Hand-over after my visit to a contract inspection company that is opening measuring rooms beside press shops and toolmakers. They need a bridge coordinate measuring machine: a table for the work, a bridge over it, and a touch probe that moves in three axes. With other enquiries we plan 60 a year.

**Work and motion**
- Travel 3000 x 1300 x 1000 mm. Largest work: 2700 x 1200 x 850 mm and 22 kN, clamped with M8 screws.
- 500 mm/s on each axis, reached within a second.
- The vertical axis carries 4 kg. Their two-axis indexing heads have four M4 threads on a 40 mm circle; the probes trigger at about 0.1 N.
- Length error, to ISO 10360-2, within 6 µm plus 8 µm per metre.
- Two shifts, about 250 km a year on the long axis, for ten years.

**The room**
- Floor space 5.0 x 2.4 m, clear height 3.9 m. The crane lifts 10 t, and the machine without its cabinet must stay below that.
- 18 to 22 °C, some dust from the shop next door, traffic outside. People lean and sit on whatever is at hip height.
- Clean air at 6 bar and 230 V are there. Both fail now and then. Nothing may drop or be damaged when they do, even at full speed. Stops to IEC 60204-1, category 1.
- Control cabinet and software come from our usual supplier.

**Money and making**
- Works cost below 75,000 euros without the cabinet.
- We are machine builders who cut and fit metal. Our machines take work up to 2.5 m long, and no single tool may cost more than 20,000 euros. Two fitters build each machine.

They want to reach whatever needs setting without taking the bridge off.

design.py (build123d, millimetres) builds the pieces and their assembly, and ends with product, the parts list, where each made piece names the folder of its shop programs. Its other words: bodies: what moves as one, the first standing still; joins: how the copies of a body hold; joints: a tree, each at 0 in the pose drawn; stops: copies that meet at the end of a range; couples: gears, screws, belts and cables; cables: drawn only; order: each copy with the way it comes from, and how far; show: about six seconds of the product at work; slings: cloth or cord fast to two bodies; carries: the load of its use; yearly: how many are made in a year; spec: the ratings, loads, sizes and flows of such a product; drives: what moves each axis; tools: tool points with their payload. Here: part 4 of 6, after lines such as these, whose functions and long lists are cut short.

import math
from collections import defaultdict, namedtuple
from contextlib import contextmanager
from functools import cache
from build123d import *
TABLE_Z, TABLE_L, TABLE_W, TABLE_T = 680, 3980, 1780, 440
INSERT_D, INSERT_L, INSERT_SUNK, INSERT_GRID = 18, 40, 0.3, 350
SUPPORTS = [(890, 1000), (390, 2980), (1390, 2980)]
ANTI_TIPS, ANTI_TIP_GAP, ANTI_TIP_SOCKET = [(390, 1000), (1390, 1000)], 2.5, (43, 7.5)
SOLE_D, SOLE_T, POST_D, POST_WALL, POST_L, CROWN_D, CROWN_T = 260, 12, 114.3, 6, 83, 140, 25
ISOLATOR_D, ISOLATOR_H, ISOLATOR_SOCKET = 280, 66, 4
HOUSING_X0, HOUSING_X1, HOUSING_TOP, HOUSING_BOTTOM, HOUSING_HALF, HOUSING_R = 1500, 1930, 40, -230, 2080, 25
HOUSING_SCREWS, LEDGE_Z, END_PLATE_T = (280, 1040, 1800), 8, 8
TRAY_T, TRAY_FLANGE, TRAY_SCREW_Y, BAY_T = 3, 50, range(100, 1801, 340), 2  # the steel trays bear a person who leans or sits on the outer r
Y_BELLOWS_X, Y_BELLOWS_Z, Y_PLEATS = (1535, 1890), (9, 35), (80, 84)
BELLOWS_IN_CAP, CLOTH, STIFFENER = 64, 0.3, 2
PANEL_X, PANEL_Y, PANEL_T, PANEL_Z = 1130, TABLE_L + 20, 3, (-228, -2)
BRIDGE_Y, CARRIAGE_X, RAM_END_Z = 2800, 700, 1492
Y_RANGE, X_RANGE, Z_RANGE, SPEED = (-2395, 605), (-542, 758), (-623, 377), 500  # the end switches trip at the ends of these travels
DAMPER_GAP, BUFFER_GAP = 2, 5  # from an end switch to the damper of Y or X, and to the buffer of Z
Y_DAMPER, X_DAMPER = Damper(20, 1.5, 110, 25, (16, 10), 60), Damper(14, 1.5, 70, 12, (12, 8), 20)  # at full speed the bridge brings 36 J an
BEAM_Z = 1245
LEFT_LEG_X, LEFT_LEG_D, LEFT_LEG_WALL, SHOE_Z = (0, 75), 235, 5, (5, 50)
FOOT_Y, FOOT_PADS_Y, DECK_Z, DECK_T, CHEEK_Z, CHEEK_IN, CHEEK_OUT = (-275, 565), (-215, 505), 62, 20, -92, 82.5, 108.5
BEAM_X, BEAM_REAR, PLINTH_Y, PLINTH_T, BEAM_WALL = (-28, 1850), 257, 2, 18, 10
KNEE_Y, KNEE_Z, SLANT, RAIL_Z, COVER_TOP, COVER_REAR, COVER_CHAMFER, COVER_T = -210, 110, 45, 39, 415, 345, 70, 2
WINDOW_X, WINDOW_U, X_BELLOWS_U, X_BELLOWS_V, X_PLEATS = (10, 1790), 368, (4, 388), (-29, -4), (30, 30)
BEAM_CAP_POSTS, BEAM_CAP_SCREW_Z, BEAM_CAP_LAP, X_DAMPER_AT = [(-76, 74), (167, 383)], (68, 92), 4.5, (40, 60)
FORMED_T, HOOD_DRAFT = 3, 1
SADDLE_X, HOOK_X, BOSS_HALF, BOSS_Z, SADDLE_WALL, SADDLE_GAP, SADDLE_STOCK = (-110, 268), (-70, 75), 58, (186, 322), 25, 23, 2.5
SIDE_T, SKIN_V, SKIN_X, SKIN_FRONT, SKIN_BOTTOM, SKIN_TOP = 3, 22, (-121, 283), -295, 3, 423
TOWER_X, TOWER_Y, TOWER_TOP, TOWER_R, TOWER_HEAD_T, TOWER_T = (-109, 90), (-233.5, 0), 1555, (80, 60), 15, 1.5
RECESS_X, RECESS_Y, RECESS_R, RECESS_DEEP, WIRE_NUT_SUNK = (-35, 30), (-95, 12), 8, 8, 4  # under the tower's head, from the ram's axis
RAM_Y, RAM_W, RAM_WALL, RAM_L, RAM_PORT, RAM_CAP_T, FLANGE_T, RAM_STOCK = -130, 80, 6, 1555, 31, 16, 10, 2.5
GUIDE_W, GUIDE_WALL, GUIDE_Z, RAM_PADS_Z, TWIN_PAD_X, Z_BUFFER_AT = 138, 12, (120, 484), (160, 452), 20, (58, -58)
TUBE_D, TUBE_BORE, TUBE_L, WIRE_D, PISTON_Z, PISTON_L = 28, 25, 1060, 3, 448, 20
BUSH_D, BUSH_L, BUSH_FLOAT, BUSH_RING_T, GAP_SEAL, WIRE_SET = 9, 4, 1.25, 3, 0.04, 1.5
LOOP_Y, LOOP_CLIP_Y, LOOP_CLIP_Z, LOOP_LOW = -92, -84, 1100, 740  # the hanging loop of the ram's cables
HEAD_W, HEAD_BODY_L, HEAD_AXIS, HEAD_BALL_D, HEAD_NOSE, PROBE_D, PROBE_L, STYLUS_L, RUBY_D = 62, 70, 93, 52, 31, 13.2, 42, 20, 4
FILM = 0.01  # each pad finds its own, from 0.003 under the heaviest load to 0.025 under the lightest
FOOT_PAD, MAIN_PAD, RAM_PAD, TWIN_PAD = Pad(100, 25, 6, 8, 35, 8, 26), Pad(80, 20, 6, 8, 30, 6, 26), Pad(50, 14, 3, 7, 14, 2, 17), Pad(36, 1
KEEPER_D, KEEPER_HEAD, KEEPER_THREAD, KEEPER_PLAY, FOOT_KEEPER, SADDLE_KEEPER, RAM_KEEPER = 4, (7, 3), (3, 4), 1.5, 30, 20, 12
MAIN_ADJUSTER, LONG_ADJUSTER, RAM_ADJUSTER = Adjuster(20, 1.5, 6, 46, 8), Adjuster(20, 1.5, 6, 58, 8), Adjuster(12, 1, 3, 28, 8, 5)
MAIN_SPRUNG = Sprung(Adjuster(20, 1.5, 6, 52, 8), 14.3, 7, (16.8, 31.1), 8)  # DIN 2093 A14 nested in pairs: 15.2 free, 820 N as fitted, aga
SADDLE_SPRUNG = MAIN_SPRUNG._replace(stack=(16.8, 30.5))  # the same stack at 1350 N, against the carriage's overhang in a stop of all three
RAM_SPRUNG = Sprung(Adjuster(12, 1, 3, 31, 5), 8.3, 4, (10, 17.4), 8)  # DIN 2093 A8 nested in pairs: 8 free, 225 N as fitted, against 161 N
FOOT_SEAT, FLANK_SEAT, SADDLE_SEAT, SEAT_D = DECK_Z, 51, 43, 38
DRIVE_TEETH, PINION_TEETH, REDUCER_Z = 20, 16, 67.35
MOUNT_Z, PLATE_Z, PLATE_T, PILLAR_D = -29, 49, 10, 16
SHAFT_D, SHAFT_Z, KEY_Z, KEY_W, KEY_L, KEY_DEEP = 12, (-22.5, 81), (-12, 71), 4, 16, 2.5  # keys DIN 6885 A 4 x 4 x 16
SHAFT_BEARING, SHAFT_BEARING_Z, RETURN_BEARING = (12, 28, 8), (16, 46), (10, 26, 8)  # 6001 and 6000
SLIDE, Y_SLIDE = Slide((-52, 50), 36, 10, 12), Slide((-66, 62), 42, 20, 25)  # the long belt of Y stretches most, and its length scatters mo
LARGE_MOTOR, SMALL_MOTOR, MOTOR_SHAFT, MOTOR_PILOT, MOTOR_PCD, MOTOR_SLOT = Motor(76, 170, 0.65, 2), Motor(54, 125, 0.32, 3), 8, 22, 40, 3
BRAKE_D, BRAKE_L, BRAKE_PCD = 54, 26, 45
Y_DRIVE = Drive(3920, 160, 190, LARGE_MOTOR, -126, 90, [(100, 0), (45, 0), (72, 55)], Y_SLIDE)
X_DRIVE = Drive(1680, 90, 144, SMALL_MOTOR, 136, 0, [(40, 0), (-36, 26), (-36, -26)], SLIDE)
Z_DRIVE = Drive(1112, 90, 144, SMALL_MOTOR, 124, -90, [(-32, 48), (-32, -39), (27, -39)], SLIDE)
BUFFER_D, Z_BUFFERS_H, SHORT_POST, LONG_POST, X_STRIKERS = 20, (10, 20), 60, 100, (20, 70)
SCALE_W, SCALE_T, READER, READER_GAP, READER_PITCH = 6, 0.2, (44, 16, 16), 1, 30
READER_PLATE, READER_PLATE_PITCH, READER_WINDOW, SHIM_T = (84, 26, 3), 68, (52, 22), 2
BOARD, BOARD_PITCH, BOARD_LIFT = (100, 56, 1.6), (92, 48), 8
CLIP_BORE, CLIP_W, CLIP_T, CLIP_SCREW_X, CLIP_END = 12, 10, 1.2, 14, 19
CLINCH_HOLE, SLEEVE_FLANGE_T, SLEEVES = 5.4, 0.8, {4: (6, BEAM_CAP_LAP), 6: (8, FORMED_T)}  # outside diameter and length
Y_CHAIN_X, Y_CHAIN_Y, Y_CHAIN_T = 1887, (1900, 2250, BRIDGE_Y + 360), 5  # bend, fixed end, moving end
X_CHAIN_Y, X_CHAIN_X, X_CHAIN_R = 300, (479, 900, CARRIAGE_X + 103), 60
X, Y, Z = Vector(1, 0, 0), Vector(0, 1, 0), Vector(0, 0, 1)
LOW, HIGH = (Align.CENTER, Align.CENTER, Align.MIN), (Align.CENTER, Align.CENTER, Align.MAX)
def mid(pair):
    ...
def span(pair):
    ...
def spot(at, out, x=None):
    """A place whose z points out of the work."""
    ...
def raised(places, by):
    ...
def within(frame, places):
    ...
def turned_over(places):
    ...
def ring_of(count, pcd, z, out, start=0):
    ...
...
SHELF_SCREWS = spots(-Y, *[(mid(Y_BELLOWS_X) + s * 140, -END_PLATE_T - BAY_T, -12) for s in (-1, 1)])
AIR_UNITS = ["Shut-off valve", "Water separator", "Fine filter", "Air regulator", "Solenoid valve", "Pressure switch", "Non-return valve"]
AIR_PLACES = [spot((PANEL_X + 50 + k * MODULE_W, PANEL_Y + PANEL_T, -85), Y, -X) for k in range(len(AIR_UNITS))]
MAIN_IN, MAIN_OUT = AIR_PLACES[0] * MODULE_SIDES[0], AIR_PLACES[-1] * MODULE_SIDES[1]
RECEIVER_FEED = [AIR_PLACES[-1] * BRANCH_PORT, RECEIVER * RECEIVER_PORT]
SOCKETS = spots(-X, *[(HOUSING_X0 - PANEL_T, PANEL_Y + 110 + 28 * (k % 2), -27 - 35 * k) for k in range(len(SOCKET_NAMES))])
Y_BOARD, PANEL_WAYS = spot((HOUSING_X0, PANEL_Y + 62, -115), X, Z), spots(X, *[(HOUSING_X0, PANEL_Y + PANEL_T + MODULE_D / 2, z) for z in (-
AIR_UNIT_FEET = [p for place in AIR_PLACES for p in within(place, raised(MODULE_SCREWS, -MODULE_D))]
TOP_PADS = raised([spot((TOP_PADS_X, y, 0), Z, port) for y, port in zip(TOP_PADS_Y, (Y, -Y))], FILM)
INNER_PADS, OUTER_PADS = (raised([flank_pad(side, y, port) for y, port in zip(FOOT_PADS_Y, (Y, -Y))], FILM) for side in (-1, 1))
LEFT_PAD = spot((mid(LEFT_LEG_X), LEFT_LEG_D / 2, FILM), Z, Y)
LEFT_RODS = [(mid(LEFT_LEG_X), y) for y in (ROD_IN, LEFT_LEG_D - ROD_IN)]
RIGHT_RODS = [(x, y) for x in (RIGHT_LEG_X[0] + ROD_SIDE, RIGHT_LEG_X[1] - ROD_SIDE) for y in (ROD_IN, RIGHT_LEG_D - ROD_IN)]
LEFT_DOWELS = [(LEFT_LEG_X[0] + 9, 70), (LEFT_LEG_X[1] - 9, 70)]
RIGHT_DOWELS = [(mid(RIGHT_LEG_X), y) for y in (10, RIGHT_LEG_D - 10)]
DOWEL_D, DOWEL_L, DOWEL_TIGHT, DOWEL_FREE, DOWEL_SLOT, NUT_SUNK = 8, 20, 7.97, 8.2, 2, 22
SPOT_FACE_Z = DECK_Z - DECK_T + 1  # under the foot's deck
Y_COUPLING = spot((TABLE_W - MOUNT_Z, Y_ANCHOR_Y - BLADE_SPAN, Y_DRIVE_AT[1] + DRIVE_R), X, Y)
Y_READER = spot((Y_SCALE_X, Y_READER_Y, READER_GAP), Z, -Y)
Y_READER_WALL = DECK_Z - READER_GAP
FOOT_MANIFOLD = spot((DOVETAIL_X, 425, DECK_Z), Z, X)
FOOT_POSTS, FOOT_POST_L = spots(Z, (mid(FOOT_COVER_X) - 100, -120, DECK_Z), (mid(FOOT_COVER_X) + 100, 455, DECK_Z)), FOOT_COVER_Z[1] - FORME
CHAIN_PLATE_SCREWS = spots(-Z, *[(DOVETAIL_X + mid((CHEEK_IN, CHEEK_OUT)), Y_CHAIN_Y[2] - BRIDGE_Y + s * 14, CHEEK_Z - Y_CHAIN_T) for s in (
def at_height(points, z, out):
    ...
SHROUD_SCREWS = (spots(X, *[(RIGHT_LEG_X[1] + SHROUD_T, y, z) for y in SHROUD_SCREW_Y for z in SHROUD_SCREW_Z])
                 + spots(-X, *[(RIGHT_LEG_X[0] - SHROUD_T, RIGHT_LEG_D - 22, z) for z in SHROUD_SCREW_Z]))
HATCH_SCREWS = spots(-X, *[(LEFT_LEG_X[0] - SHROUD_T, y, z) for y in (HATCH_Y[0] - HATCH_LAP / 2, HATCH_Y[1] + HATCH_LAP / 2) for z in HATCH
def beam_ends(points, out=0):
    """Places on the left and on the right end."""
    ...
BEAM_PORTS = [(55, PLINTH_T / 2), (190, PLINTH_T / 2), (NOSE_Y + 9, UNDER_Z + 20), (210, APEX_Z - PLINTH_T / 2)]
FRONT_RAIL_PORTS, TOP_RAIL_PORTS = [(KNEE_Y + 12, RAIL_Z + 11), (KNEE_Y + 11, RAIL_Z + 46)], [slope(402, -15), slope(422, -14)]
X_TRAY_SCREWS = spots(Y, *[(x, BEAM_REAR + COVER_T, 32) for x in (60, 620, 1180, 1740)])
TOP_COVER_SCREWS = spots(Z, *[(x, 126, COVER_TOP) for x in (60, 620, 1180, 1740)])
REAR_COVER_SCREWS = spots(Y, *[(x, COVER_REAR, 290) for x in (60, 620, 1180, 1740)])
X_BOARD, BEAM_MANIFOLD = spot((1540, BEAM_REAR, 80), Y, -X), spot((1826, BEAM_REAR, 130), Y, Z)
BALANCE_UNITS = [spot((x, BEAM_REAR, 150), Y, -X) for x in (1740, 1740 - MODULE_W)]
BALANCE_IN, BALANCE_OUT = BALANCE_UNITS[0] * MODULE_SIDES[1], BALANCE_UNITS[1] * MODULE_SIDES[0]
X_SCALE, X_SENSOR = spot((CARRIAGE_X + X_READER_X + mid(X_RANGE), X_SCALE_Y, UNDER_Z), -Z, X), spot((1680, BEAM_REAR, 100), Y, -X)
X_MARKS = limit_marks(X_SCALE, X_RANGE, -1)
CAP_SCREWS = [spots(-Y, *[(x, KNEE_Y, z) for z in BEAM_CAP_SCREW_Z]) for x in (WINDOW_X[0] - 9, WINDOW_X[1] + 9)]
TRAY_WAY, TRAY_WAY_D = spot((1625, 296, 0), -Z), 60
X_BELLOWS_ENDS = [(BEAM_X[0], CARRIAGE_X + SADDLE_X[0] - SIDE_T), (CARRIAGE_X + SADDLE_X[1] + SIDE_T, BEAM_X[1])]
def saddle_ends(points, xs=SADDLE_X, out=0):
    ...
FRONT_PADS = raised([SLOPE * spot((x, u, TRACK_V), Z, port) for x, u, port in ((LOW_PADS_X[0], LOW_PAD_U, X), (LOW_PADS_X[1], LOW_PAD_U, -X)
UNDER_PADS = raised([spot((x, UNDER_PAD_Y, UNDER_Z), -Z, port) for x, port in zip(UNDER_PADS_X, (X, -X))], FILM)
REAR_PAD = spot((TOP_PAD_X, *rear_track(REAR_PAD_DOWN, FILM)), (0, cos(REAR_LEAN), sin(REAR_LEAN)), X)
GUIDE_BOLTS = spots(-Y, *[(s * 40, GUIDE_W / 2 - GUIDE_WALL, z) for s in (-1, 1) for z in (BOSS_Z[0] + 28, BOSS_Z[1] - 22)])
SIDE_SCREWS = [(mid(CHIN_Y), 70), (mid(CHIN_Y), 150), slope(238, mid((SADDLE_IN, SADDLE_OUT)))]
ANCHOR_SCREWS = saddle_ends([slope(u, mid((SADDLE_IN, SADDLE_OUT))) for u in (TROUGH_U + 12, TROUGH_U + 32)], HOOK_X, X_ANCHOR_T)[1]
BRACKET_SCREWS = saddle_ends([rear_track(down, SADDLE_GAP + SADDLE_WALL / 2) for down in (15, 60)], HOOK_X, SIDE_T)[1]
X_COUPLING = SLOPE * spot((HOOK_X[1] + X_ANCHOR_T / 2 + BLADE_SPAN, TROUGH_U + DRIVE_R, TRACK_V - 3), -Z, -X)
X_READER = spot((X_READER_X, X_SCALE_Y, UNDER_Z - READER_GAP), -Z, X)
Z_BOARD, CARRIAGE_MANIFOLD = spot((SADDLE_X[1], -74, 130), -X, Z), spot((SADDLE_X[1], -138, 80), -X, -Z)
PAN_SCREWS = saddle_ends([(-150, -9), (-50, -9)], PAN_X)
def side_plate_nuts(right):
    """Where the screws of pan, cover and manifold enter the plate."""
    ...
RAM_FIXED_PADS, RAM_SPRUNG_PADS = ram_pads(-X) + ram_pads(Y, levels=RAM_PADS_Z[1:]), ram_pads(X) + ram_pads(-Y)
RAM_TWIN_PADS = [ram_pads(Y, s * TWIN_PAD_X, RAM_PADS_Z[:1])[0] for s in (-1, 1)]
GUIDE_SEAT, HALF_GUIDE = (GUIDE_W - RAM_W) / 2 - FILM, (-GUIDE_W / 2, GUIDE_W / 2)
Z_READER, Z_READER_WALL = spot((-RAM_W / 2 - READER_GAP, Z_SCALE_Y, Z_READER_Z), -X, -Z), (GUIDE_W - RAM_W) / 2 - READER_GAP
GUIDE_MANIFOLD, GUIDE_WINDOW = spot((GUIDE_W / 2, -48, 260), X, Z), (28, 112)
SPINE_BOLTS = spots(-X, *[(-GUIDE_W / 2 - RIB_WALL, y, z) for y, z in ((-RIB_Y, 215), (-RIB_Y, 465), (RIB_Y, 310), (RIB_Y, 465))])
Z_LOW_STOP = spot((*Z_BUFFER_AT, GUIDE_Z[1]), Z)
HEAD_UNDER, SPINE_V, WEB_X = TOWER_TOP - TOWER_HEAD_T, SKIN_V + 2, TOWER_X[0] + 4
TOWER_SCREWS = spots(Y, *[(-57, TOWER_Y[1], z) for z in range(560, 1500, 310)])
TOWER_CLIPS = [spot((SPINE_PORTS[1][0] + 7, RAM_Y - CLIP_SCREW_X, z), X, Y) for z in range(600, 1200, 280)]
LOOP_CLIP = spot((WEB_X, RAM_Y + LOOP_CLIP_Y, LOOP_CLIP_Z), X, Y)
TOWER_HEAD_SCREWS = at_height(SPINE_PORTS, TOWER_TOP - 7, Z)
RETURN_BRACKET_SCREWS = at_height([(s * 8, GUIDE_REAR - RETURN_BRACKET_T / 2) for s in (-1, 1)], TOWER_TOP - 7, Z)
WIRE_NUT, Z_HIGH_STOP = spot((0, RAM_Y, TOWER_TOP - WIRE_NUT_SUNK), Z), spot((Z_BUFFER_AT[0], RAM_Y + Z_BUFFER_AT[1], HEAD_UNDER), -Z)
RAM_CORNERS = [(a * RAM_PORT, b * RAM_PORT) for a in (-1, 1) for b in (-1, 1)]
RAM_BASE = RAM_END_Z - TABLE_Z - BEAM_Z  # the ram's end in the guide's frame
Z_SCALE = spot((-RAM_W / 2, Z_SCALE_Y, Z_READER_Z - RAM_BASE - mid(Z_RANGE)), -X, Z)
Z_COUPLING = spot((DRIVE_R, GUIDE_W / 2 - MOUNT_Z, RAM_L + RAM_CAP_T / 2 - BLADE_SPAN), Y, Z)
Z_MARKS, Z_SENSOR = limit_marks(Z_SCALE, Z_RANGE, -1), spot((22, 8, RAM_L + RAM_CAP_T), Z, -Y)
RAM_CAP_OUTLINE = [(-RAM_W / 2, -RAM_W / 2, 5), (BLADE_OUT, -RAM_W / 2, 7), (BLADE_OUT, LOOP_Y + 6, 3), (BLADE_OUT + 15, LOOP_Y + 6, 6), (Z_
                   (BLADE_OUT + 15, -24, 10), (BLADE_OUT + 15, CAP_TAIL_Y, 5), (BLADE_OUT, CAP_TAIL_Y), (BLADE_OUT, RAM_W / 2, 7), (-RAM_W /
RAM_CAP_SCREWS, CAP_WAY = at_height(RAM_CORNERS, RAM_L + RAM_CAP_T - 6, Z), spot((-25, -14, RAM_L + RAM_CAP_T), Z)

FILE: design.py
CAP_CLIP = spot((BLADE_OUT, LOOP_Y, RAM_L + 6), -X, Y)  # relieves the cables, and holds their loop well clear of the ram's tracks and scale
GLAND_THREAD, GLAND_PITCH, GLAND_TOP, GLAND_FLANGE_D, GLAND_FLANGE_T, GLAND_SPIGOT = 30, 1.5, 12, 37, 4, 12
RAM_CAP_HOLES = (counterbored(RAM_CAP_SCREWS, 5, RAM_CAP_T - 6, 6) + tapped([spot((0, 0, RAM_L + RAM_CAP_T), Z)], GLAND_THREAD, RAM_CAP_T, True, GLAND_PITCH) + drilled([CAP_WAY], 10, RAM_CAP_T)
                 + anchor_holes(Z_COUPLING, 15, True) + sensor_hole(Z_SENSOR) + tapped([CAP_CLIP * Pos(CLIP_SCREW_X, 0)], 4, 8))


def make_ram_cap():
    with BuildPart() as part:
        with BuildSketch(Plane.XY.offset(RAM_L)):
            add(area(RAM_CAP_OUTLINE))
        extrude(amount=RAM_CAP_T)
        cut(RAM_CAP_HOLES)
    return part.part


# The cylinder head's origin is the face that bears up against the ram cap.
GLAND_LOW, GLAND_RELIEF = -GLAND_FLANGE_T - GLAND_SPIGOT, 3
GLAND_PROFILE = [(0, GLAND_LOW), (TUBE_BORE / 2 - 0.55, GLAND_LOW), (TUBE_BORE / 2 - 0.05, GLAND_LOW + 0.5), (TUBE_BORE / 2 - 0.05, -GLAND_FLANGE_T), (GLAND_FLANGE_D / 2, -GLAND_FLANGE_T), (GLAND_FLANGE_D / 2, 0),
                 (GLAND_THREAD / 2, 0), (GLAND_THREAD / 2, GLAND_TOP - 1), (GLAND_THREAD / 2 - 1, GLAND_TOP), (0, GLAND_TOP)]
GLAND_PORT = spot((0, -9, GLAND_TOP), Z, -Y)
# The wire touches only a bush that floats in this room, so the tower's lean of 0.6 puts no side force on the ram.
BUSH_ROOM_D, BUSH_ROOM_L = BUSH_D + 2 * BUSH_FLOAT, BUSH_RING_T + BUSH_L + 0.1
WIRE_WAY_D = WIRE_D + 2 * BUSH_FLOAT
WIRE_WAY = drilled([spot((0, 0, GLAND_TOP), Z)], WIRE_WAY_D, GLAND_TOP - GLAND_LOW) + sunk([spot((0, 0, GLAND_LOW), -Z)], BUSH_ROOM_D, BUSH_ROOM_L)
GLAND_HOLES = drilled([GLAND_PORT], 4.2, GLAND_TOP - GLAND_LOW) + tapped([GLAND_PORT], 5, 6)


def make_cylinder_head():
    with BuildPart() as part:
        with BuildSketch(Plane.XZ):
            add(area(GLAND_PROFILE))
            with Locations((GLAND_THREAD / 2, GLAND_RELIEF / 2)):
                Rectangle(2.2, GLAND_RELIEF, mode=Mode.SUBTRACT)
        revolve(axis=Axis.Z)
        cut(WIRE_WAY + GLAND_HOLES)
    return part.part


def make_seal_bush():  # a gap seal, which the air presses up against the room's roof
    return bored_bar(BUSH_D, WIRE_D + GAP_SEAL, BUSH_L)


BUSH_RING_D = BUSH_ROOM_D + 0.04


def make_bush_ring():
    return bored_bar(BUSH_RING_D, WIRE_WAY_D, BUSH_RING_T)


def make_cylinder_tube():  # a gap seal wants a honed bore, and at 42 diameters deep that comes from the tube maker
    with BuildPart() as part:
        with BuildSketch():
            Circle(TUBE_D / 2)
            Circle(TUBE_BORE / 2, mode=Mode.SUBTRACT)
        extrude(amount=-TUBE_L)
    return part.part


PISTON_D = TUBE_BORE - GAP_SEAL
PISTON_PROFILE, PISTON_HOLES = bar_profile(PISTON_D, 0, PISTON_L, 1), tapped([spot((0, 0, PISTON_L), Z)], WIRE_D, 12)
PISTON_GROOVES, PISTON_GROOVE = [PISTON_L * k / 4 for k in (1, 2, 3)], 1


def make_piston():  # it has no ring: its gap passes 7 litres a minute, and the grooves centre it on that air
    with BuildPart() as part:
        with BuildSketch(Plane.XZ):
            add(area(PISTON_PROFILE))
            with Locations(*[(PISTON_D / 2, z) for z in PISTON_GROOVES]):
                Rectangle(PISTON_GROOVE, PISTON_GROOVE, mode=Mode.SUBTRACT)
        revolve(axis=Axis.Z)
        cut(PISTON_HOLES)
    return part.part


WIRE_Z, WIRE_THREADS = (PISTON_Z + PISTON_L - 10, TOWER_TOP), (14, 20)


def make_balance_wire():
    with BuildPart() as part:
        rod(WIRE_D, 0, span(WIRE_Z))
    return part.part


# ---------------------------------------------------------------- probe head
FLANGE_SCREWS, HEAD_SCREWS = at_height(RAM_CORNERS, 5.5 - FLANGE_T, -Z), ring_of(4, 40, -4.5, Z)
FLANGE_OUTLINE = oblong(*[(-RAM_W / 2, RAM_W / 2)] * 2, 3)
FLANGE_HOLES = counterbored(FLANGE_SCREWS, 5, FLANGE_T - 5.5, 5.5) + counterbored(HEAD_SCREWS, 4, FLANGE_T - 4.5, 4.5) + drilled([spot((0, 0, 0), Z)], 20, FLANGE_T)
HEAD_HOLES = tapped(raised(HEAD_SCREWS, 4.5), 4, 8)
KNUCKLE_W, KNUCKLE_HOLES, PROBE_HOLES = 20, tapped([spot((0, HEAD_NOSE, 0), Y)], 8, 6), tapped([spot((0, 0, PROBE_L), Z)], 2, 3.5)


def make_head_flange():
    with BuildPart() as part:
        with BuildSketch():
            add(area(FLANGE_OUTLINE))
        extrude(amount=-FLANGE_T)
        cut(FLANGE_HOLES)
    return part.part


def make_probe_head():
    """Its mounting face is z = 0."""
    with BuildPart() as part:
        with Locations((0, 0, -6)):
            Box(HEAD_W, HEAD_W, HEAD_BODY_L - 8, align=HIGH)
        with BuildSketch(Plane.XZ):
            add(area([(0, -HEAD_BODY_L), (24, -HEAD_BODY_L), (38, 16 - HEAD_BODY_L), (38, -18), (26, -5), (0, -5)]))
        revolve(axis=Axis.Z, mode=Mode.INTERSECT)
        rod(52, -7, 0)
        with Locations(spot((0, -HEAD_W / 2, -38), -Y)):  # lamp bezel
            rod(42, 0, 1)
            rod(8, 0, 2.5)
        rod(16, 0, 6)  # socket
        rod(20.1, -HEAD_BODY_L, -50, Mode.SUBTRACT)
        rod(32.1, -58.1, -49.9, Mode.SUBTRACT)
        cut(HEAD_HOLES)
    return part.part


def make_head_swivel():
    """The origin is where the two axes cross."""
    with BuildPart() as part:
        Sphere(HEAD_BALL_D / 2)
        rod(44, 10, HEAD_AXIS - HEAD_BODY_L + 1.5)
        rod(20, 10, HEAD_AXIS - 50)
        rod(32, HEAD_AXIS - 58, HEAD_AXIS - 50)
        with BuildSketch(Plane.YZ):  # slot for the knuckle
            Circle(20.1)
            Polygon((-11, 0), (-11, -40), (40, -40), (40, 21), (0, 11), align=None)
        extrude(amount=KNUCKLE_W / 2 + 0.1, both=True, mode=Mode.SUBTRACT)
        with Locations(spot((0, 0, 0), X)):
            rod(10.1, -16, 16, Mode.SUBTRACT)
    return part.part


def make_head_knuckle():
    with BuildPart() as part:
        with Locations(spot((0, 0, 0), X)):
            rod(40, -KNUCKLE_W / 2, KNUCKLE_W / 2)
            rod(10, -15.9, 15.9)
        with Locations(spot((0, 0, 0), Y)):
            rod(18, 0, HEAD_NOSE)
        cut(KNUCKLE_HOLES)
    return part.part


def make_touch_probe():
    with BuildPart() as part:
        with BuildSketch(Plane.XZ):
            add(area([(0, -5), (4, -5), (4, 0), (PROBE_D / 2, 0), (PROBE_D / 2, 19), (PROBE_D / 2 - 0.6, 20), (PROBE_D / 2, 21), (PROBE_D / 2, PROBE_L - 7), (2.5, PROBE_L), (0, PROBE_L)]))
        revolve(axis=Axis.Z)
        cut(PROBE_HOLES)
    return part.part


def make_stylus():
    with BuildPart() as part:
        rod(2, -2.5, 0)
        rod(3, 0, 5)
        rod(1.5, 5, STYLUS_L)
        with Locations((0, 0, STYLUS_L)):
            Sphere(RUBY_D / 2)
    return part.part


# ---------------------------------------------------------------- standard fasteners
CAP_HEADS = {3: (5.5, 2.5), 4: (7, 3), 5: (8.5, 4), 6: (10, 5), 8: (13, 6), 10: (16, 8)}  # diameter, key
BUTTON_HEADS = {3: (5.7, 1.65, 2), 4: (7.6, 2.2, 2.5), 6: (10.5, 3.3, 4)}  # diameter, height, key
NUTS = {3: (5.5, 2.4), 12: (18, 10.8), 24: (36, 21.5)}  # flats, height
THIN_NUTS = {12: (18, 6), 14: (21, 7), 20: (30, 10)}
WASHERS = {3: (3.2, 9, 0.8), 6: (6.4, 12, 1.6), 12: (13, 24, 2.5)}
STAND_OFFS = {3: (5.5, 3, 5), 6: (10, 8, 11)}  # flats, stud, tapped depth


def make_cap_screw(d, length):
    head, key = CAP_HEADS[d]
    with BuildPart() as part:
        rod(head, 0, d)
        rod(d, -length, 0)
        extrude(Plane.XY.offset(d) * hexagon(key), amount=-0.55 * d, mode=Mode.SUBTRACT)
    return part.part


def make_button_screw(d, length):
    head, height, key = BUTTON_HEADS[d]
    with BuildPart() as part:
        with BuildSketch(Plane.XZ):
            add(area([(0, -length), (d / 2, -length), (d / 2, 0), (head / 2, 0), (head / 2, 0.2 * height), (0.36 * head, 0.7 * height), (0.2 * head + 0.3, height), (0, height)]))
        revolve(axis=Axis.Z)
        extrude(Plane.XY.offset(height) * hexagon(key), amount=-0.6 * height, mode=Mode.SUBTRACT)
    return part.part


def make_tapping_screw():
    with BuildPart() as part:
        rod(7, 0, 2.6)
        fillet(part.edges().sort_by(Axis.Z)[-1], 1.5)
        rod(3.5, -13, 0)
    return part.part


def make_set_screw(d, length):
    with BuildPart() as part:
        rod(d, -length, 0)
        chamfer(part.edges().sort_by(Axis.Z)[0], 0.12 * d)
        extrude(hexagon(d / 2), amount=-0.4 * d, mode=Mode.SUBTRACT)
    return part.part


def make_bolt(d, length):
    with BuildPart() as part:
        extrude(hexagon(NUTS[d][0]), amount=0.625 * d)
        rod(d, -length, 0)
    return part.part


def make_nut(d, sizes=NUTS):
    with BuildPart() as part:
        extrude(hexagon(sizes[d][0]), amount=sizes[d][1])
        rod(d, 0, sizes[d][1], Mode.SUBTRACT)
    return part.part


def make_washer(d):
    bore, outside, thickness = WASHERS[d]
    with BuildPart() as part:
        rod(outside, 0, thickness)
        rod(bore, 0, thickness, Mode.SUBTRACT)
    return part.part


def make_clinch_nut():
    with BuildPart() as part:
        rod(7.9, 0, 2)
        rod(CLINCH_HOLE, -0.9, 0)
        rod(4, -0.9, 2, Mode.SUBTRACT)
    return part.part


def make_sleeve(d):
    outside, length = SLEEVES[d]
    with BuildPart() as part:
        rod(outside, -length, 0)
        rod(2 * d - 0.5, 0, SLEEVE_FLANGE_T)
        rod(d + 0.3, -length, SLEEVE_FLANGE_T, Mode.SUBTRACT)
    return part.part


def make_stud(d, length):
    with BuildPart() as part:
        rod(d, -length, 0)
    return part.part


def make_dowel():
    with BuildPart() as part:
        rod(DOWEL_D, 0, DOWEL_L)
        chamfer(part.edges().filter_by(GeomType.CIRCLE), 0.8)
    return part.part


def make_stand_off(d, length):
    flats, stud, deep = STAND_OFFS[d]
    with BuildPart() as part:
        extrude(hexagon(flats), amount=length)
        rod(d, -stud, 0)
        rod(d, length - deep, length, Mode.SUBTRACT)
    return part.part


# ---------------------------------------------------------------- fitting, in the order of work
PLACES, BODIES, JOINS, STEPS = defaultdict(list), defaultdict(list), [], [[]]
ORIGIN, POLES = [Location()], ("North", "South")


def copies(name, body, places):
    """Places copies of a piece on a body and gives their names."""
    names = [f"{name}-{len(PLACES[name]) + k + 1}" for k in range(len(places))]
    PLACES[name] += places
    BODIES[body] += names
    return names


def bring(names, way, travel):
    STEPS[-1].append({"put": names, "from": [round(c, 4) for c in way], "travel": travel})
    return names


def put(name, body, frame, places=ORIGIN, travel=60, way=None):
    """Fits copies, each from the way given or from along its own z."""
    places = within(frame, places)
    names, ways = copies(name, body, places), defaultdict(list)
    for copy, place in zip(names, places):
        ways[tuple(round(c, 4) for c in way or outward(place))].append(copy)
    for direction, some in ways.items():
        bring(some, direction, travel)
    return names


def wind(name, body, frame, how="wound"):
    names = copies(name, body, [frame])
    STEPS[-1].append({"put": names, "in_place": how})
    return names[0]


@contextmanager
def aside(group, way, travel, last=None, **words):
    """What is fitted inside is built on the bench and then brought as one; last is a final move in another direction."""
    STEPS.append([])
    yield
    steps = STEPS.pop()
    STEPS[-1].append({"group": group, "steps": steps})
    if last:
        STEPS[-1].append({"put": ["@" + group], "path": [list(last), list(way * travel)], **words})
    else:
        bring(["@" + group], way, travel)


def join(names, host, kind):
    JOINS.extend([name, host, kind] for name in names)


def cap_screws(d, length, body, frame, places, reach=1):
    return put(f"Cap screw M{d}x{length}", body, frame, places, length + reach)


def button_screws(d, length, body, frame, places):
    return put(f"Button screw M{d}x{length}", body, frame, places, length + 1)


def washed(screws, length, body, frame, places):
    put("Washer M6", body, frame, places, 5)
    return screws(6, length, body, frame, raised(places, WASHERS[6][2]))


def sleeved_screws(d, length, body, frame, places):
    put(f"Sleeve M{d}", body, frame, places, 8)
    return button_screws(d, length, body, frame, raised(places, SLEEVE_FLANGE_T))


def clinch_nuts(sheet, body, frame, places, through):
    """On the far side of a sheet, so far behind the places."""
    join(put("Clinch nut", body, frame, turned_over(raised(places, -through)), 4), sheet, "press")


def set_screws(d, length, body, frame, tips):
    return put(f"Set screw M{d}x{length}", body, frame, raised(tips, length), length + 4)


def posts(length, body, frame, places):
    return put(f"Stand-off M6x{length}", body, frame, places, 10)


def buffer(body, frame, place, height):
    return put(f"Buffer {BUFFER_D}x{height}", body, frame, [place], 10)[0]


def fit_damper(damper, body, frame, tip, nut):
    """Screwed through its plate from behind, and locked."""
    copy = put(f"Damper M{damper.d}", body, frame, [tip], -damper_body(damper)[1], -outward(frame * tip))[0]
    put(f"Lock nut M{damper.d}", body, frame, [nut], -damper_body(damper)[1])
    return copy


PAD_NAMES = {FOOT_PAD: "Foot pad", MAIN_PAD: "Air pad", RAM_PAD: "Ram pad", TWIN_PAD: "Twin pad"}
ADJUSTER_NAMES = {MAIN_ADJUSTER: "Adjuster", LONG_ADJUSTER: "Long adjuster", RAM_ADJUSTER: "Ram adjuster"}
SPRUNG_NAMES = {MAIN_SPRUNG: ("Plunger", "Disc springs", "Spring housing"), SADDLE_SPRUNG: ("Plunger", "Saddle disc springs", "Spring housing"),
                RAM_SPRUNG: ("Ram plunger", "Ram disc springs", "Ram spring housing")}


def fit_pads(pad, mount, seat, keeper, body, frame, places, oblong_pad=False):
    """Air pads, each with its orifices, fitting and plugs in sealant, on two keepers and under a rigid or a sprung adjuster with its lock nut."""
    name = "Oblong pad" if oblong_pad else PAD_NAMES[pad]
    for place in within(frame, places):
        ball, out, tag = place * Pos(0, 0, pad.t), outward(place), f"{name.lower()} {len(PLACES[name]) + 1}"
        with aside(tag, -out, 12):
            put(name, body, place)
            put("Orifice", body, place, OBLONG_ORIFICES if oblong_pad else pad_orifices(pad), 5)
            feed = OBLONG_FEED if oblong_pad else pad_port(pad)
            put("Air fitting", body, place, [feed], 6)
            if oblong_pad:
                set_screws(8, 8, body, place, raised(OBLONG_PLUGS, -8.5))
            if pad in LARGE_PADS:
                set_screws(5, 5, body, place, raised(OBLONG_CROSS_PLUGS if oblong_pad else pad_plugs(pad), -5.5))
        put(f"Keeper {KEEPER_D}x{keeper}", body, place, raised(pad_keepers(pad), keeper), keeper + KEEPER_THREAD[1] + 1)
        if mount in SPRUNG_NAMES:
            with aside(tag + " preload", out, mount.adjuster.length):
                for piece, z in zip(SPRUNG_NAMES[mount], (0, mount.stack[0], mount.stack[1] - MAIN_SPRUNG.stack[1] if mount == SADDLE_SPRUNG else 0)):
                    put(piece, body, ball * Pos(0, 0, z), travel=mount.stack[1])
            size = mount.adjuster
        else:
            put(ADJUSTER_NAMES[mount], body, ball, travel=mount.length)
            size = mount
        put(f"Lock nut M{size.d}", body, place * Pos(0, 0, seat), travel=size.length / 2)


def bearings(size, seat_body, bore_body, frame, z, way):
    """One ball bearing; gives its outer and its inner ring."""
    place = [frame * Pos(0, 0, z)]
    return bring(copies(f"Bearing {size} outer ring", seat_body, place) + copies(f"Bearing {size} inner ring", bore_body, place), way, 50)


Train = namedtuple("Train", "frame motor rotor pinion wheel reducer_belt pulley")


def fit_drive(axis, drive, body, frame):
    """Motor, belt reducer and drive pulley on their plate and pillars. The screws of drives, tensioners and couplings go in with thread-locker."""
    shaft, rotor, up, large = f"{axis} shaft", f"{axis} rotor", outward(frame), drive.motor == LARGE_MOTOR
    motor, level, clock = frame * motor_place(drive) * Pos(0, 0, PLATE_Z), Pos(0, 0, REDUCER_Z), Rot(0, 0, drive.clock)
    put("Pillar", body, frame, pillar_feet(drive), 20)
    with aside(f"{axis} drive", up, 200):
        put(f"{axis} drive plate", body, frame)
        with aside(f"{axis} spindle", -up, 40):
            spindle = put("Drive shaft", shaft, frame)[0]
            for z, way in zip(SHAFT_BEARING_Z, (-up, up)):
                join(bearings(6001, body, shaft, frame, z, way)[1:], spindle, "press")
                if way != up:
                    put("Bearing spacer", body, frame)
        put("Bearing cup", body, frame, way=-up, travel=70)
        cap_screws(5, 14, body, frame, CUP_SCREWS)
        put("Key", shaft, frame, KEY_SEATS, 5)
        hub_down = frame * Rot(180, 0, 0)
        pulley = put("Drive pulley", shaft, hub_down, travel=40)[0]
        set_screws(5, 8, shaft, hub_down, [spot((SHAFT_D / 2 - KEY_DEEP + KEY_W, 0, wheel_screw(DRIVE_PULLEY).position.Z), X)])
        parts = bring(copies("Y motor" if large else "Motor", body, [motor * clock]) + copies("Y motor rotor" if large else "Motor rotor", rotor, [motor]), -up, 40)
        button_screws(4, 16, body, motor, motor_screws(PLATE_T))
        if drive is Z_DRIVE:
            rear = motor * Pos(0, 0, -drive.motor.length)
            bring(copies("Brake", body, [rear * clock]) + copies("Brake disc", rotor, [rear]), -up, 20)
            cap_screws(3, 30, body, rear * clock, brake_screws(-BRAKE_L))
    cap_screws(6, 90, body, frame, pillar_screws(drive))
    wheel = put("Y reducer wheel" if large else "Reducer wheel", shaft, frame * level, travel=25)[0]
    set_screws(5, 8, shaft, frame * level, [spot((SHAFT_D / 2 - KEY_DEEP + KEY_W, 0, wheel_screw(SMALL_WHEEL).position.Z), X)])
    pinion = put("Pinion", rotor, frame * motor_place(drive) * level, travel=25)[0]
    set_screws(4, 6, rotor, frame * motor_place(drive) * level, [spot((MOTOR_SHAFT / 2 - 0.5, 0, wheel_screw(PINION).position.Z), X)])
    belt = wind("Y reducer belt" if large else "Reducer belt", body, frame * Rot(0, 0, drive.angle) * level)
    return Train(frame, *parts, pinion, wheel, belt, pulley)


def fit_return(axis, drive, body, frame):
    """The return pulley on its tension slide; the jack screw sets 500 N a strand in the Y belt and 220 in the others, so that no strand goes slack at peak force or under the brake."""
    place, up, idler = frame * return_place(drive), outward(frame), f"{axis} return"
    with aside(f"{axis} tensioner", up, 60):
        put("Y tension slide" if drive.slide == Y_SLIDE else "Tension slide", body, place)
        put("Return axle", body, place)
        with aside(f"{axis} idler", up, 25):
            pulley = put("Return pulley", idler, place)[0]
            for z in (-RETURN_BEARING[2], 0):
                join(bearings(6000, idler, body, place, z, up)[:1], pulley, "press")
            for side in RIM_SIDES:
                put("Pulley rim", idler, place * side, travel=5)
                button_screws(3, 6, idler, place * side, RIM_SCREWS)
        washed(cap_screws, 35, body, place, [Pos(0, 0, RETURN_BEARING[2])])
        set_screws(6, drive.slide.jack, body, place, [spot((-drive.slide.screw_x - 3, 0, JACK_Z), -X)])
    washed(button_screws, 25, body, place, slide_screws(drive.slide))
    return pulley


def fit_belt(axis, body, frame):
    return wind(f"{axis} belt", body, frame)


def fit_blade(body, coupling, screw=12):
    put("Coupling blade", body, coupling, way=-Plane(coupling).y_dir, travel=10)
    cap_screws(4, screw, body, coupling, BLADE_SCREWS)


def fit_clamp(body, coupling):
    out = Plane(coupling).y_dir
    put("Clamp back", body, coupling, way=out, travel=5)
    clamp = put("Belt clamp", body, coupling, way=-out, travel=8)[0]
    cap_screws(4, 20, body, coupling, CLAMP_SCREWS)
    return clamp


def fit_board(body, place):
    put("Stand-off M3x8", body, place, BOARD_FEET, 5)
    put("Axis board", body, place * Pos(0, 0, BOARD_LIFT), travel=20)
    button_screws(3, 6, body, place, raised(BOARD_FEET, BOARD_LIFT + BOARD[2]))


def fit_manifold(body, place, spare=(), last=False):
    """Plugs shut the spare outlets, and the far end of the last manifold."""
    with aside(f"manifold {len(PLACES['Manifold']) + 1}", outward(place), 20):
        manifold = put("Manifold", body, place)[0]
        plugs = put("Blanking plug 8", body, place, MANIFOLD_ENDS[1:], 14) if last else put("Blanking plug 4", body, place, raised([MANIFOLD_OUTLETS[k] for k in spare], 2), 14)
        join(plugs, manifold, "press")  # held by the outlets' collets
    cap_screws(4, 25, body, place, MANIFOLD_SCREWS)


def fit_air_units(names, body, places, fittings):
    """The units seal against each other with their own rings."""
    with aside(f"air units on the {body}", outward(places[0]), 60):
        for name, place in zip(names, places):
            put(name, body, place)
        for name, place in fittings:
            put(name, body, place, travel=10)
    for place in places:
        cap_screws(4, 50, body, place, MODULE_SCREWS)


def fit_scale(axis, body, frame, place, marks, host):
    join(put(f"{axis} scale", body, frame, [place], 5), host, "glue")
    for pole, mark in zip(POLES, marks):
        join(put(f"{pole} limit magnet", body, frame, [mark], 5), host, "glue")


def fit_reader(post, screw, wall, body, reader):
    """The head goes in from outside with its plate."""
    plate = reader * Pos(0, 0, wall + SHIM_T)
    put("Shim", body, reader, raised(READER_PLATE_SCREWS, wall), 5)
    with aside(f"reader on the {body}", outward(reader), wall + 5):
        put("Read head", body, reader)
        put(post, body, reader, READER_SCREWS, 10)
        put("Reader plate", body, plate, travel=10)
        cap_screws(3, screw, body, plate, raised(READER_SCREWS, READER_PLATE[2] - READER[2]))
    cap_screws(4, 12, body, plate, raised(READER_PLATE_SCREWS, READER_PLATE[2]))


def fit_clips(body, frame, places, screw):
    put("Cable clip", body, frame, places, 20)
    button_screws(4, screw, body, frame, [clip * CLIP_SCREW for clip in places])


def fit_sensor(body, place):
    put("Temperature sensor", body, place, travel=10)
    cap_screws(3, 10, body, place, [SENSOR_SCREW])


def fit_chain(axis, frame, ends, bodies, walls):
    """The end brackets are screwed on, and the links snap onto their pins."""
    brackets = []
    for end, body, wall in zip(ends, bodies, walls):
        brackets += put("Chain end", body, frame * end, travel=20)
        button_screws(4, 2 * math.ceil(wall / 2) + 4, body, frame * end, raised(CHAIN_END_SCREWS, wall))
    chain = put(f"{axis} cable chain", bodies[1], frame, way=-Plane(frame).x_dir, travel=300)[0]
    join(brackets, chain, "snap")
    return chain


def fit_bellows(name, body, place, way, moving, fixed):
    bellows_copy = put(name, body, place, way=way, travel=450)[0]
    join([moving, fixed], bellows_copy, "glue")  # self-adhesive hook-and-loop tape, which lets go for service
    return bellows_copy

# Supports and table
FEET, CROWN_Z, STONE_UNDER = at_height(SUPPORTS + ANTI_TIPS, 0, Z), SOLE_T + POST_L, TABLE_Z - TABLE_T
BOLT_HEAD = 15
for sole, post, crown in zip(*[put(f"Pedestal {part}", "base", Pos(0, 0, z), FEET) for part, z in (("sole", 0), ("post", SOLE_T), ("crown", CROWN_Z))]):
    join([sole, crown], post, "weld")
put("Nut M24", "base", Pos(0, 0, CROWN_Z + CROWN_T), FEET)
LEVELLERS = put("Levelling bolt", "base", Pos(0, 0, STONE_UNDER - BOLT_HEAD), at_height(SUPPORTS, ISOLATOR_SOCKET - ISOLATOR_H, Z) + at_height(ANTI_TIPS, ANTI_TIP_SOCKET[1] - ANTI_TIP_GAP, Z), 150)
ISOLATORS = put("Isolator", "base", Pos(0, 0, STONE_UNDER - ISOLATOR_H), at_height(SUPPORTS, 0, Z))
STONE = put("Granite table", "base", TABLE)[0]
for isolator, leveller in zip(ISOLATORS, LEVELLERS):
    join([isolator], leveller, "rests")
    join([STONE], isolator, "rests")
join(put("Table insert", "base", TABLE, raised(INSERTS, -INSERT_SUNK), 30), STONE, "glue")
put("Lifting plug", "base", TABLE * PLUG)
cap_screws(4, 16, "base", TABLE * PLUG, PLUG_SCREWS)
fit_scale("Y", "base", TABLE, Y_SCALE, Y_MARKS, STONE)
fit_sensor("base", TABLE * Y_SENSOR)
put("Stop spacer", "base", TABLE, STOP_PLATE_FEET, 10)
put("Stop plate", "base", TABLE, way=Y)
cap_screws(8, 60, "base", TABLE, STOP_PLATE_BOLTS)
Y_HIGH_DAMPER = fit_damper(Y_DAMPER, "base", TABLE, Y_DAMPERS[1], Y_DAMPER_NUTS[1])
with aside("receiver", Y, 60):
    put("Air receiver", "base", TABLE * RECEIVER)
    put("Main fitting", "base", TABLE * RECEIVER_FEED[1], travel=10)
cap_screws(6, 16, "base", TABLE * RECEIVER, RECEIVER_SCREWS)

# Bridge
# The sprung pads in the groove are set on the bench; the pads on top and outside square the bridge and load the springs, and the left one is set through its hatch.
ROD_L, ROD_TOP = (1250, 1235), BEAM_Z + PLINTH_T - 2
with aside("bridge", -Y, BRIDGE_Y + FOOT_Y[1] + 50):
    FOOT = put("Foot", "bridge", BRIDGE)[0]
    fit_pads(FOOT_PAD, LONG_ADJUSTER, FOOT_SEAT - FILM, FOOT_KEEPER, "bridge", BRIDGE, TOP_PADS)
    fit_pads(MAIN_PAD, MAIN_SPRUNG, FLANK_SEAT, FOOT_KEEPER, "bridge", BRIDGE, INNER_PADS)
    fit_pads(MAIN_PAD, MAIN_ADJUSTER, FLANK_SEAT, FOOT_KEEPER, "bridge", BRIDGE, OUTER_PADS)
    fit_reader("Reader post", 55, Y_READER_WALL, "bridge", BRIDGE * Y_READER)
    put("Belt block", "bridge", BRIDGE * Y_COUPLING, way=-Z)
    fit_blade("bridge", BRIDGE * Y_COUPLING, 35)
    put("Chain plate", "bridge", BRIDGE, way=-Z)
    cap_screws(5, 16, "bridge", BRIDGE, CHAIN_PLATE_SCREWS)
    fit_manifold("bridge", BRIDGE * FOOT_MANIFOLD, (0, 4, 8))
    posts(FOOT_POST_L, "bridge", BRIDGE, FOOT_POSTS)
    put("Foot cover", "bridge", BRIDGE, travel=80)
    sleeved_screws(6, 12, "bridge", BRIDGE, raised(FOOT_POSTS, FOOT_POST_L + FORMED_T))
    join(put("Dowel", "bridge", BRIDGE, at_height(RIGHT_DOWELS, DECK_Z - DOWEL_L / 2, Z)), FOOT, "press")
    RIGHT = put("Right leg", "bridge", BRIDGE)[0]
    join(put("Dowel", "bridge", BRIDGE, at_height(RIGHT_DOWELS, BEAM_Z - DOWEL_L / 2, Z)), RIGHT, "press")
    GIRDER = put("Beam", "bridge", BEAM)[0]
    with aside("left leg", -Z, 30):
        SHOE = put("Shoe", "bridge", BRIDGE)[0]
        fit_pads(MAIN_PAD, MAIN_ADJUSTER, SHOE_Z[1] - FILM, SADDLE_KEEPER, "bridge", BRIDGE, [LEFT_PAD], True)
        join(put("Dowel", "bridge", BRIDGE, at_height(LEFT_DOWELS, SHOE_Z[1] - DOWEL_L / 2, Z)), SHOE, "press")
        LEFT = put("Left leg", "bridge", BRIDGE)[0]
        join(put("Dowel", "bridge", BRIDGE, at_height(LEFT_DOWELS, BEAM_Z - DOWEL_L / 2, Z)), LEFT, "press")
    for name, rods, length in zip(("Left tie rod", "Right tie rod"), (LEFT_RODS, RIGHT_RODS), ROD_L):
        put(name, "bridge", BRIDGE, at_height(rods, ROD_TOP, Z), length + 20, -Z)
    ROD_SEATS = at_height(LEFT_RODS, SHOE_Z[0] + NUT_SUNK, -Z) + at_height(RIGHT_RODS, SPOT_FACE_Z, -Z)
    put("Washer M12", "bridge", BRIDGE, ROD_SEATS, 40)
    put("Nut M12", "bridge", BRIDGE, raised(ROD_SEATS, WASHERS[12][2]), 40)
    put("Hatch cover", "bridge", BRIDGE, way=-X)
    button_screws(4, 6, "bridge", BRIDGE, HATCH_SCREWS)
    fit_scale("X", "bridge", BEAM, X_SCALE, X_MARKS, GIRDER)
    fit_sensor("bridge", BEAM * X_SENSOR)

# Y drive and guideway housing
Y_TRAIN = fit_drive("Y", Y_DRIVE, "base", TABLE * Y_DRIVE_FRAME)
Y_IDLER = fit_return("Y", Y_DRIVE, "base", TABLE * Y_DRIVE_FRAME)
Y_BELT = fit_belt("Y", "base", TABLE * Y_DRIVE_FRAME)
Y_CLAMP = fit_clamp("bridge", BRIDGE * Y_COUPLING)
posts(PANEL_Y - TABLE_L, "base", TABLE, PANEL_POSTS)
with aside("service panel", Y, 220):
    clinch_nuts(put("Service panel", "base", TABLE)[0], "base", TABLE, AIR_UNIT_FEET, PANEL_T)
    put("Panel grommet", "base", TABLE, PANEL_WAYS, 8)
    fit_air_units(AIR_UNITS, "base", within(TABLE, AIR_PLACES), [("Main fitting", TABLE * place) for place in (MAIN_IN, MAIN_OUT, RECEIVER_FEED[0])])
    fit_board("base", TABLE * Y_BOARD)
    put("Panel socket", "base", TABLE, SOCKETS, 20)
    put("Lock nut M20", "base", TABLE, raised(turned_over(SOCKETS), PANEL_T), 20)
button_screws(6, 12, "base", TABLE, raised(PANEL_POSTS, PANEL_Y - TABLE_L + PANEL_T))
HALVES = both_halves(ORIGIN)
for end, half in zip(("front", "rear"), HALVES):
    put("Inner rail", "base", TABLE * half * INNER_RAIL, way=-X)
    with aside(f"{end} tray", -Z, 250):
        clinch_nuts(put("Guide tray", "base", TABLE * half)[0], "base", TABLE * half * OUTER_RAIL, OUTER_RAIL_SCREWS, 4 + TRAY_T)
put("Bay floor", "base", TABLE, way=-Z)
cap_screws(5, 16, "base", TABLE, both_halves(within(INNER_RAIL, INNER_RAIL_SCREWS)))
washed(cap_screws, 16, "base", TABLE, both_halves(TRAY_SCREWS))
button_screws(6, 12, "base", TABLE, BAY_SCREWS)
put("Tray splice", "base", TABLE, way=X)
button_screws(4, 6, "base", TABLE, SPLICE_SCREWS)
Y_LINKS = fit_chain("Y", TABLE * Y_CHAIN, chain_ends(Y_CHAIN_Y, Y_CHAIN_R), ("base", "bridge"), (TRAY_T, Y_CHAIN_T))
put("Guide end plate", "base", TABLE, way=-Y)
cap_screws(8, 25, "base", TABLE, GUIDE_PLATE_BOLTS)
Y_LOW_DAMPER = fit_damper(Y_DAMPER, "base", TABLE, Y_DAMPERS[0], Y_DAMPER_NUTS[0])
REAR_END = Pos(0, 2 * HOUSING_HALF + END_PLATE_T, 0)
put("Guide end plate", "base", TABLE * REAR_END, way=Y)
PLATE_SCREWS = [(screw, REAR_END * screw * Pos(0, 0, -END_PLATE_T) * Rot(180, 0, 0)) for screw in GUIDE_PLATE_SCREWS]
cap_screws(5, 16, "base", TABLE, PLATE_SCREWS[0])
SHELVES = []
for shelf, way in ((TABLE, -Y), (TABLE * Pos(2 * mid(Y_BELLOWS_X), 2 * HOUSING_HALF, 0) * Rot(0, 0, 180), Y)):
    SHELVES += put("Bellows shelf", "base", shelf, way=way)
    button_screws(4, 8, "base", shelf, SHELF_SCREWS)
Y_SLINGS = [fit_bellows(name, "bridge", TABLE * spot((Y_BELLOWS_X[1], y, Y_BELLOWS_Z[0]), Z, Y), X, FOOT, shelf)
            for name, y, shelf in zip(("Front Y bellows", "Rear Y bellows"), (-BELLOWS_IN_CAP, BRIDGE_Y + FOOT_Y[1]), SHELVES)]
for half in HALVES:
    put("Outer rail", "base", TABLE * half * OUTER_RAIL, way=X, travel=80)
button_screws(4, 10, "base", TABLE, both_halves(within(OUTER_RAIL, OUTER_RAIL_SCREWS)))
cap_screws(5, 16, "base", TABLE, PLATE_SCREWS[1])
for name, y, places in (("Front guide cap", 0, GUIDE_PLATE_POSTS), ("Rear guide cap", 2 * HOUSING_HALF, turned_over(within(REAR_END, raised(GUIDE_PLATE_POSTS, -END_PLATE_T))))):
    posts(LONG_POST, "base", TABLE, places)
    put(name, "base", TABLE * Pos(0, y, 0), way=outward(places[0]), travel=120)
    sleeved_screws(6, 12, "base", TABLE, raised(places, LONG_POST + FORMED_T))

# Carriage
with aside("carriage", -X, CARRIAGE_X + SADDLE_X[1] + X_STRIKERS[1] + 80):
    put("Saddle", "carriage", CARRIAGE)
    STRIKERS = [posts(length, "carriage", CARRIAGE, end)[0] for length, end in zip(X_STRIKERS, saddle_ends([X_DAMPER_AT]))]
    fit_pads(MAIN_PAD, MAIN_ADJUSTER, SADDLE_SEAT, SADDLE_KEEPER, "carriage", CARRIAGE, FRONT_PADS + UNDER_PADS)
    fit_pads(MAIN_PAD, SADDLE_SPRUNG, SADDLE_SEAT, SADDLE_KEEPER, "carriage", CARRIAGE, [REAR_PAD])
    put("Belt anchor", "carriage", CARRIAGE, way=X, travel=20)
    cap_screws(5, 25, "carriage", CARRIAGE, ANCHOR_SCREWS)
    fit_blade("carriage", CARRIAGE * X_COUPLING)
    put("Chain bracket", "carriage", CARRIAGE, way=X)
    cap_screws(5, 12, "carriage", CARRIAGE, BRACKET_SCREWS)
    with aside("ram guide", Z, 260, 10 * Z - 14 * Y):
        put("Ram guide", "carriage", GUIDE)
        fit_pads(RAM_PAD, RAM_ADJUSTER, GUIDE_SEAT, RAM_KEEPER, "carriage", GUIDE, RAM_FIXED_PADS)
        fit_pads(TWIN_PAD, RAM_ADJUSTER, GUIDE_SEAT, RAM_KEEPER, "carriage", GUIDE, RAM_TWIN_PADS)
        fit_pads(RAM_PAD, RAM_SPRUNG, GUIDE_SEAT, RAM_KEEPER, "carriage", GUIDE, RAM_SPRUNG_PADS)
        fit_manifold("carriage", GUIDE * GUIDE_MANIFOLD, last=True)
        Z_TRAIN = fit_drive("Z", Z_DRIVE, "carriage", GUIDE * Z_DRIVE_FRAME)
    cap_screws(8, 25, "carriage", GUIDE, GUIDE_BOLTS, GUIDE_W)
    fit_reader("Short reader post", 25, Z_READER_WALL, "carriage", GUIDE * Z_READER)
    with aside("left side", -X, 60):
        LEFT_SIDE = put("Left side plate", "carriage", CARRIAGE)[0]
        clinch_nuts(LEFT_SIDE, "carriage", CARRIAGE, side_plate_nuts(False), SIDE_T)
    with aside("right side", X, 80):
        RIGHT_SIDE = put("Right side plate", "carriage", CARRIAGE)[0]
        clinch_nuts(RIGHT_SIDE, "carriage", CARRIAGE, side_plate_nuts(True), SIDE_T)
        put("Read head", "carriage", CARRIAGE * X_READER, way=-X)
        button_screws(3, 6, "carriage", CARRIAGE * X_READER, raised(READER_END_SCREWS, SIDE_T))
        fit_board("carriage", CARRIAGE * Z_BOARD)
        fit_manifold("carriage", CARRIAGE * CARRIAGE_MANIFOLD, (6, 7, 8))
    cap_screws(5, 12, "carriage", CARRIAGE, sum(saddle_ends(SIDE_SCREWS, out=SIDE_T), []))

# X drive, and what lies behind the beam
END_PLATES, X_DAMPERS = [], []
for end, (name, side) in enumerate((("Left end plate", -1), ("Right end plate", 1))):
    with aside(name.lower(), side * X, 150):
        END_PLATES += put(name, "bridge", BEAM)
        tip = spot((CARRIAGE_X + SADDLE_X[end] + X_RANGE[end] + side * (X_STRIKERS[end] + DAMPER_GAP), *X_DAMPER_AT), -side * X)
        X_DAMPERS.append(fit_damper(X_DAMPER, "bridge", BEAM, tip, turned_over(beam_ends([X_DAMPER_AT])[end])[0]))
    cap_screws(6, 20, "bridge", BEAM, beam_ends(BEAM_PORTS, END_PLATE_T)[end])
X_TRAIN = fit_drive("X", X_DRIVE, "bridge", BEAM * X_DRIVE_FRAME)
X_IDLER = fit_return("X", X_DRIVE, "bridge", BEAM * X_DRIVE_FRAME)
X_BELT = fit_belt("X", "bridge", BEAM * X_DRIVE_FRAME)
X_CLAMP = fit_clamp("carriage", CARRIAGE * X_COUPLING)
fit_board("bridge", BEAM * X_BOARD)
fit_manifold("bridge", BEAM * BEAM_MANIFOLD, (1, 2, 3, 4, 5, 7, 8))
fit_air_units(["Air regulator", "Pressure switch"], "bridge", within(BEAM, BALANCE_UNITS), [("Regulator fitting", BEAM * BALANCE_IN), ("Regulator elbow", BEAM * BALANCE_OUT)])
with aside("chain tray", -Z, 320):
    clinch_nuts(put("Chain tray", "bridge", BEAM)[0], "bridge", BEAM, REAR_COVER_SCREWS, 2 * COVER_T)
    put("Tray grommet", "bridge", BEAM, [TRAY_WAY], 8)
button_screws(4, 10, "bridge", BEAM, X_TRAY_SCREWS)
X_LINKS = fit_chain("X", BEAM * X_CHAIN, chain_ends(X_CHAIN_X, X_CHAIN_R), ("bridge", "carriage"), (COVER_T, SIDE_T))
with aside("leg shroud", Y - X, 300, 155 * Y):  # aslant past the foot cover's rear screw, then straight onto the leg
    put("Leg shroud", "bridge", BRIDGE)
button_screws(4, 8, "bridge", BRIDGE, SHROUD_SCREWS)

# Ram, with its balance cylinder
CAP_UNDER, WIRE_FOOT = RAM * Pos(0, 0, RAM_L), CARRIAGE * Pos(0, RAM_Y, WIRE_Z[0])
Z_LOW_BUFFER = buffer("carriage", GUIDE, Z_LOW_STOP, Z_BUFFERS_H[0])
with aside("ram", Z, GUIDE_Z[1] - RAM_BASE + 30):
    QUILL = put("Ram", "ram", RAM)[0]
    fit_scale("Z", "ram", RAM, Z_SCALE, Z_MARKS, QUILL)
    with aside("balance", Z, TUBE_L + 30):
        RAM_CAP = put("Ram cap", "ram", RAM)[0]
        GLAND = put("Cylinder head", "ram", CAP_UNDER, way=-Z)[0]
        put("Seal bush", "ram", CAP_UNDER * Pos(0, 0, GLAND_LOW + BUSH_ROOM_L - BUSH_L), way=-Z, travel=10)
        join(put("Bush ring", "ram", CAP_UNDER * Pos(0, 0, GLAND_LOW), way=-Z, travel=5), GLAND, "press")
        with aside("piston", -Z, TOWER_TOP - RAM_BASE - RAM_L + 30):
            put("Balance wire", "carriage", WIRE_FOOT)
            put("Nut M3", "carriage", CARRIAGE * Pos(0, RAM_Y, PISTON_Z + PISTON_L), way=-Z, travel=WIRE_THREADS[0])  # locks the piston on the wire
            put("Piston", "carriage", CARRIAGE * Pos(0, RAM_Y, PISTON_Z), way=-Z, travel=WIRE_THREADS[0])
        join(put("Cylinder tube", "ram", CAP_UNDER * Pos(0, 0, -GLAND_FLANGE_T), way=-Z, travel=TUBE_L), GLAND, "glue")
        put("Air elbow", "ram", CAP_UNDER, [GLAND_PORT], 10)
        fit_sensor("ram", RAM * Z_SENSOR)
        fit_blade("ram", RAM * Z_COUPLING)
        fit_clips("ram", RAM, [CAP_CLIP], 8)
    cap_screws(5, 20, "ram", RAM, RAM_CAP_SCREWS)

# Tower and Z belt
with aside("spine", -X, 60):
    put("Tower spine", "carriage", CARRIAGE)
    fit_clips("carriage", CARRIAGE, TOWER_CLIPS, 8)
    fit_clips("carriage", CARRIAGE, [LOOP_CLIP], 6)
cap_screws(6, 16, "carriage", GUIDE, SPINE_BOLTS)
WIRE_UNDER = raised([WIRE_NUT], HEAD_UNDER + RECESS_DEEP - WASHERS[3][2] - WIRE_NUT.position.Z)
put("Nut M3", "carriage", CARRIAGE, raised(WIRE_UNDER, -NUTS[3][1]), 20)
put("Large washer M3", "carriage", CARRIAGE, WIRE_UNDER, 20)
with aside("tower head", Z, 150):
    put("Tower head", "carriage", CARRIAGE)
    put("Return bracket", "carriage", CARRIAGE, way=-Z)
    cap_screws(6, 20, "carriage", CARRIAGE, RETURN_BRACKET_SCREWS)
    Z_HIGH_BUFFER = buffer("carriage", CARRIAGE, Z_HIGH_STOP, Z_BUFFERS_H[1])
cap_screws(6, 20, "carriage", CARRIAGE, TOWER_HEAD_SCREWS)
Z_IDLER = fit_return("Z", Z_DRIVE, "carriage", GUIDE * Z_DRIVE_FRAME)
Z_BELT = fit_belt("Z", "carriage", GUIDE * Z_DRIVE_FRAME)
Z_CLAMP = fit_clamp("ram", RAM * Z_COUPLING)
# With the belt tight and the ram squared and at the top, the wire finds its place in the head's wide hole and is clamped there.
put("Large washer M3", "carriage", CARRIAGE, [WIRE_NUT], 12)
put("Nut M3", "carriage", CARRIAGE, raised([WIRE_NUT], WASHERS[3][2]), 12)

# Covers of the beam and the carriage
RAIL_SCREWS = [sum(beam_ends(ports, END_PLATE_T), []) for ports in (FRONT_RAIL_PORTS, TOP_RAIL_PORTS)]
put("Front rail", "bridge", BEAM, way=-Z, travel=140)
cap_screws(5, 16, "bridge", BEAM, RAIL_SCREWS[0])
X_SLINGS = [fit_bellows(name, "carriage", BEAM * SLOPE * Pos(xs[0], X_BELLOWS_U[0], X_BELLOWS_V[0]), OFF_SLOPE, side, plate)
            for name, xs, side, plate in zip(("Left X bellows", "Right X bellows"), X_BELLOWS_ENDS, (LEFT_SIDE, RIGHT_SIDE), END_PLATES)]
put("Top rail", "bridge", BEAM, way=UP_SLOPE)
cap_screws(5, 16, "bridge", BEAM, RAIL_SCREWS[1])
put("Top cover", "bridge", BEAM, travel=150)
button_screws(4, 8, "bridge", BEAM, TOP_COVER_SCREWS + REAR_COVER_SCREWS)
for end, (name, way) in enumerate((("Left beam cap", -X), ("Right beam cap", X))):
    posts(SHORT_POST, "bridge", BEAM, beam_ends(BEAM_CAP_POSTS, END_PLATE_T)[end])
    put(name, "bridge", BEAM * Pos(WINDOW_X[end], 0, 0), way=way, travel=150)
    sleeved_screws(6, 12, "bridge", BEAM, beam_ends(BEAM_CAP_POSTS, END_PLATE_T + SHORT_POST + FORMED_T)[end])
    sleeved_screws(4, 10, "bridge", BEAM, raised(CAP_SCREWS[end], BEAM_CAP_LAP))
for end, (name, way) in enumerate((("Left pan", -Z), ("Right pan", -Z))):
    put(name, "carriage", CARRIAGE, way=way, travel=480)
    button_screws(4, 8, "carriage", CARRIAGE, PAN_SCREWS[end])
put("Tower cover", "carriage", CARRIAGE, way=X, travel=200)
button_screws(4, 6, "carriage", CARRIAGE, TOWER_SCREWS)
SKIN_TIP = {"at": list((CARRIAGE * Pos(0, 160, SKIN_TOP - FORMED_T)).position), "axis": [-1, 0, 0], "angle": 5}  # with its nose raised, its opening passes the tower sideways
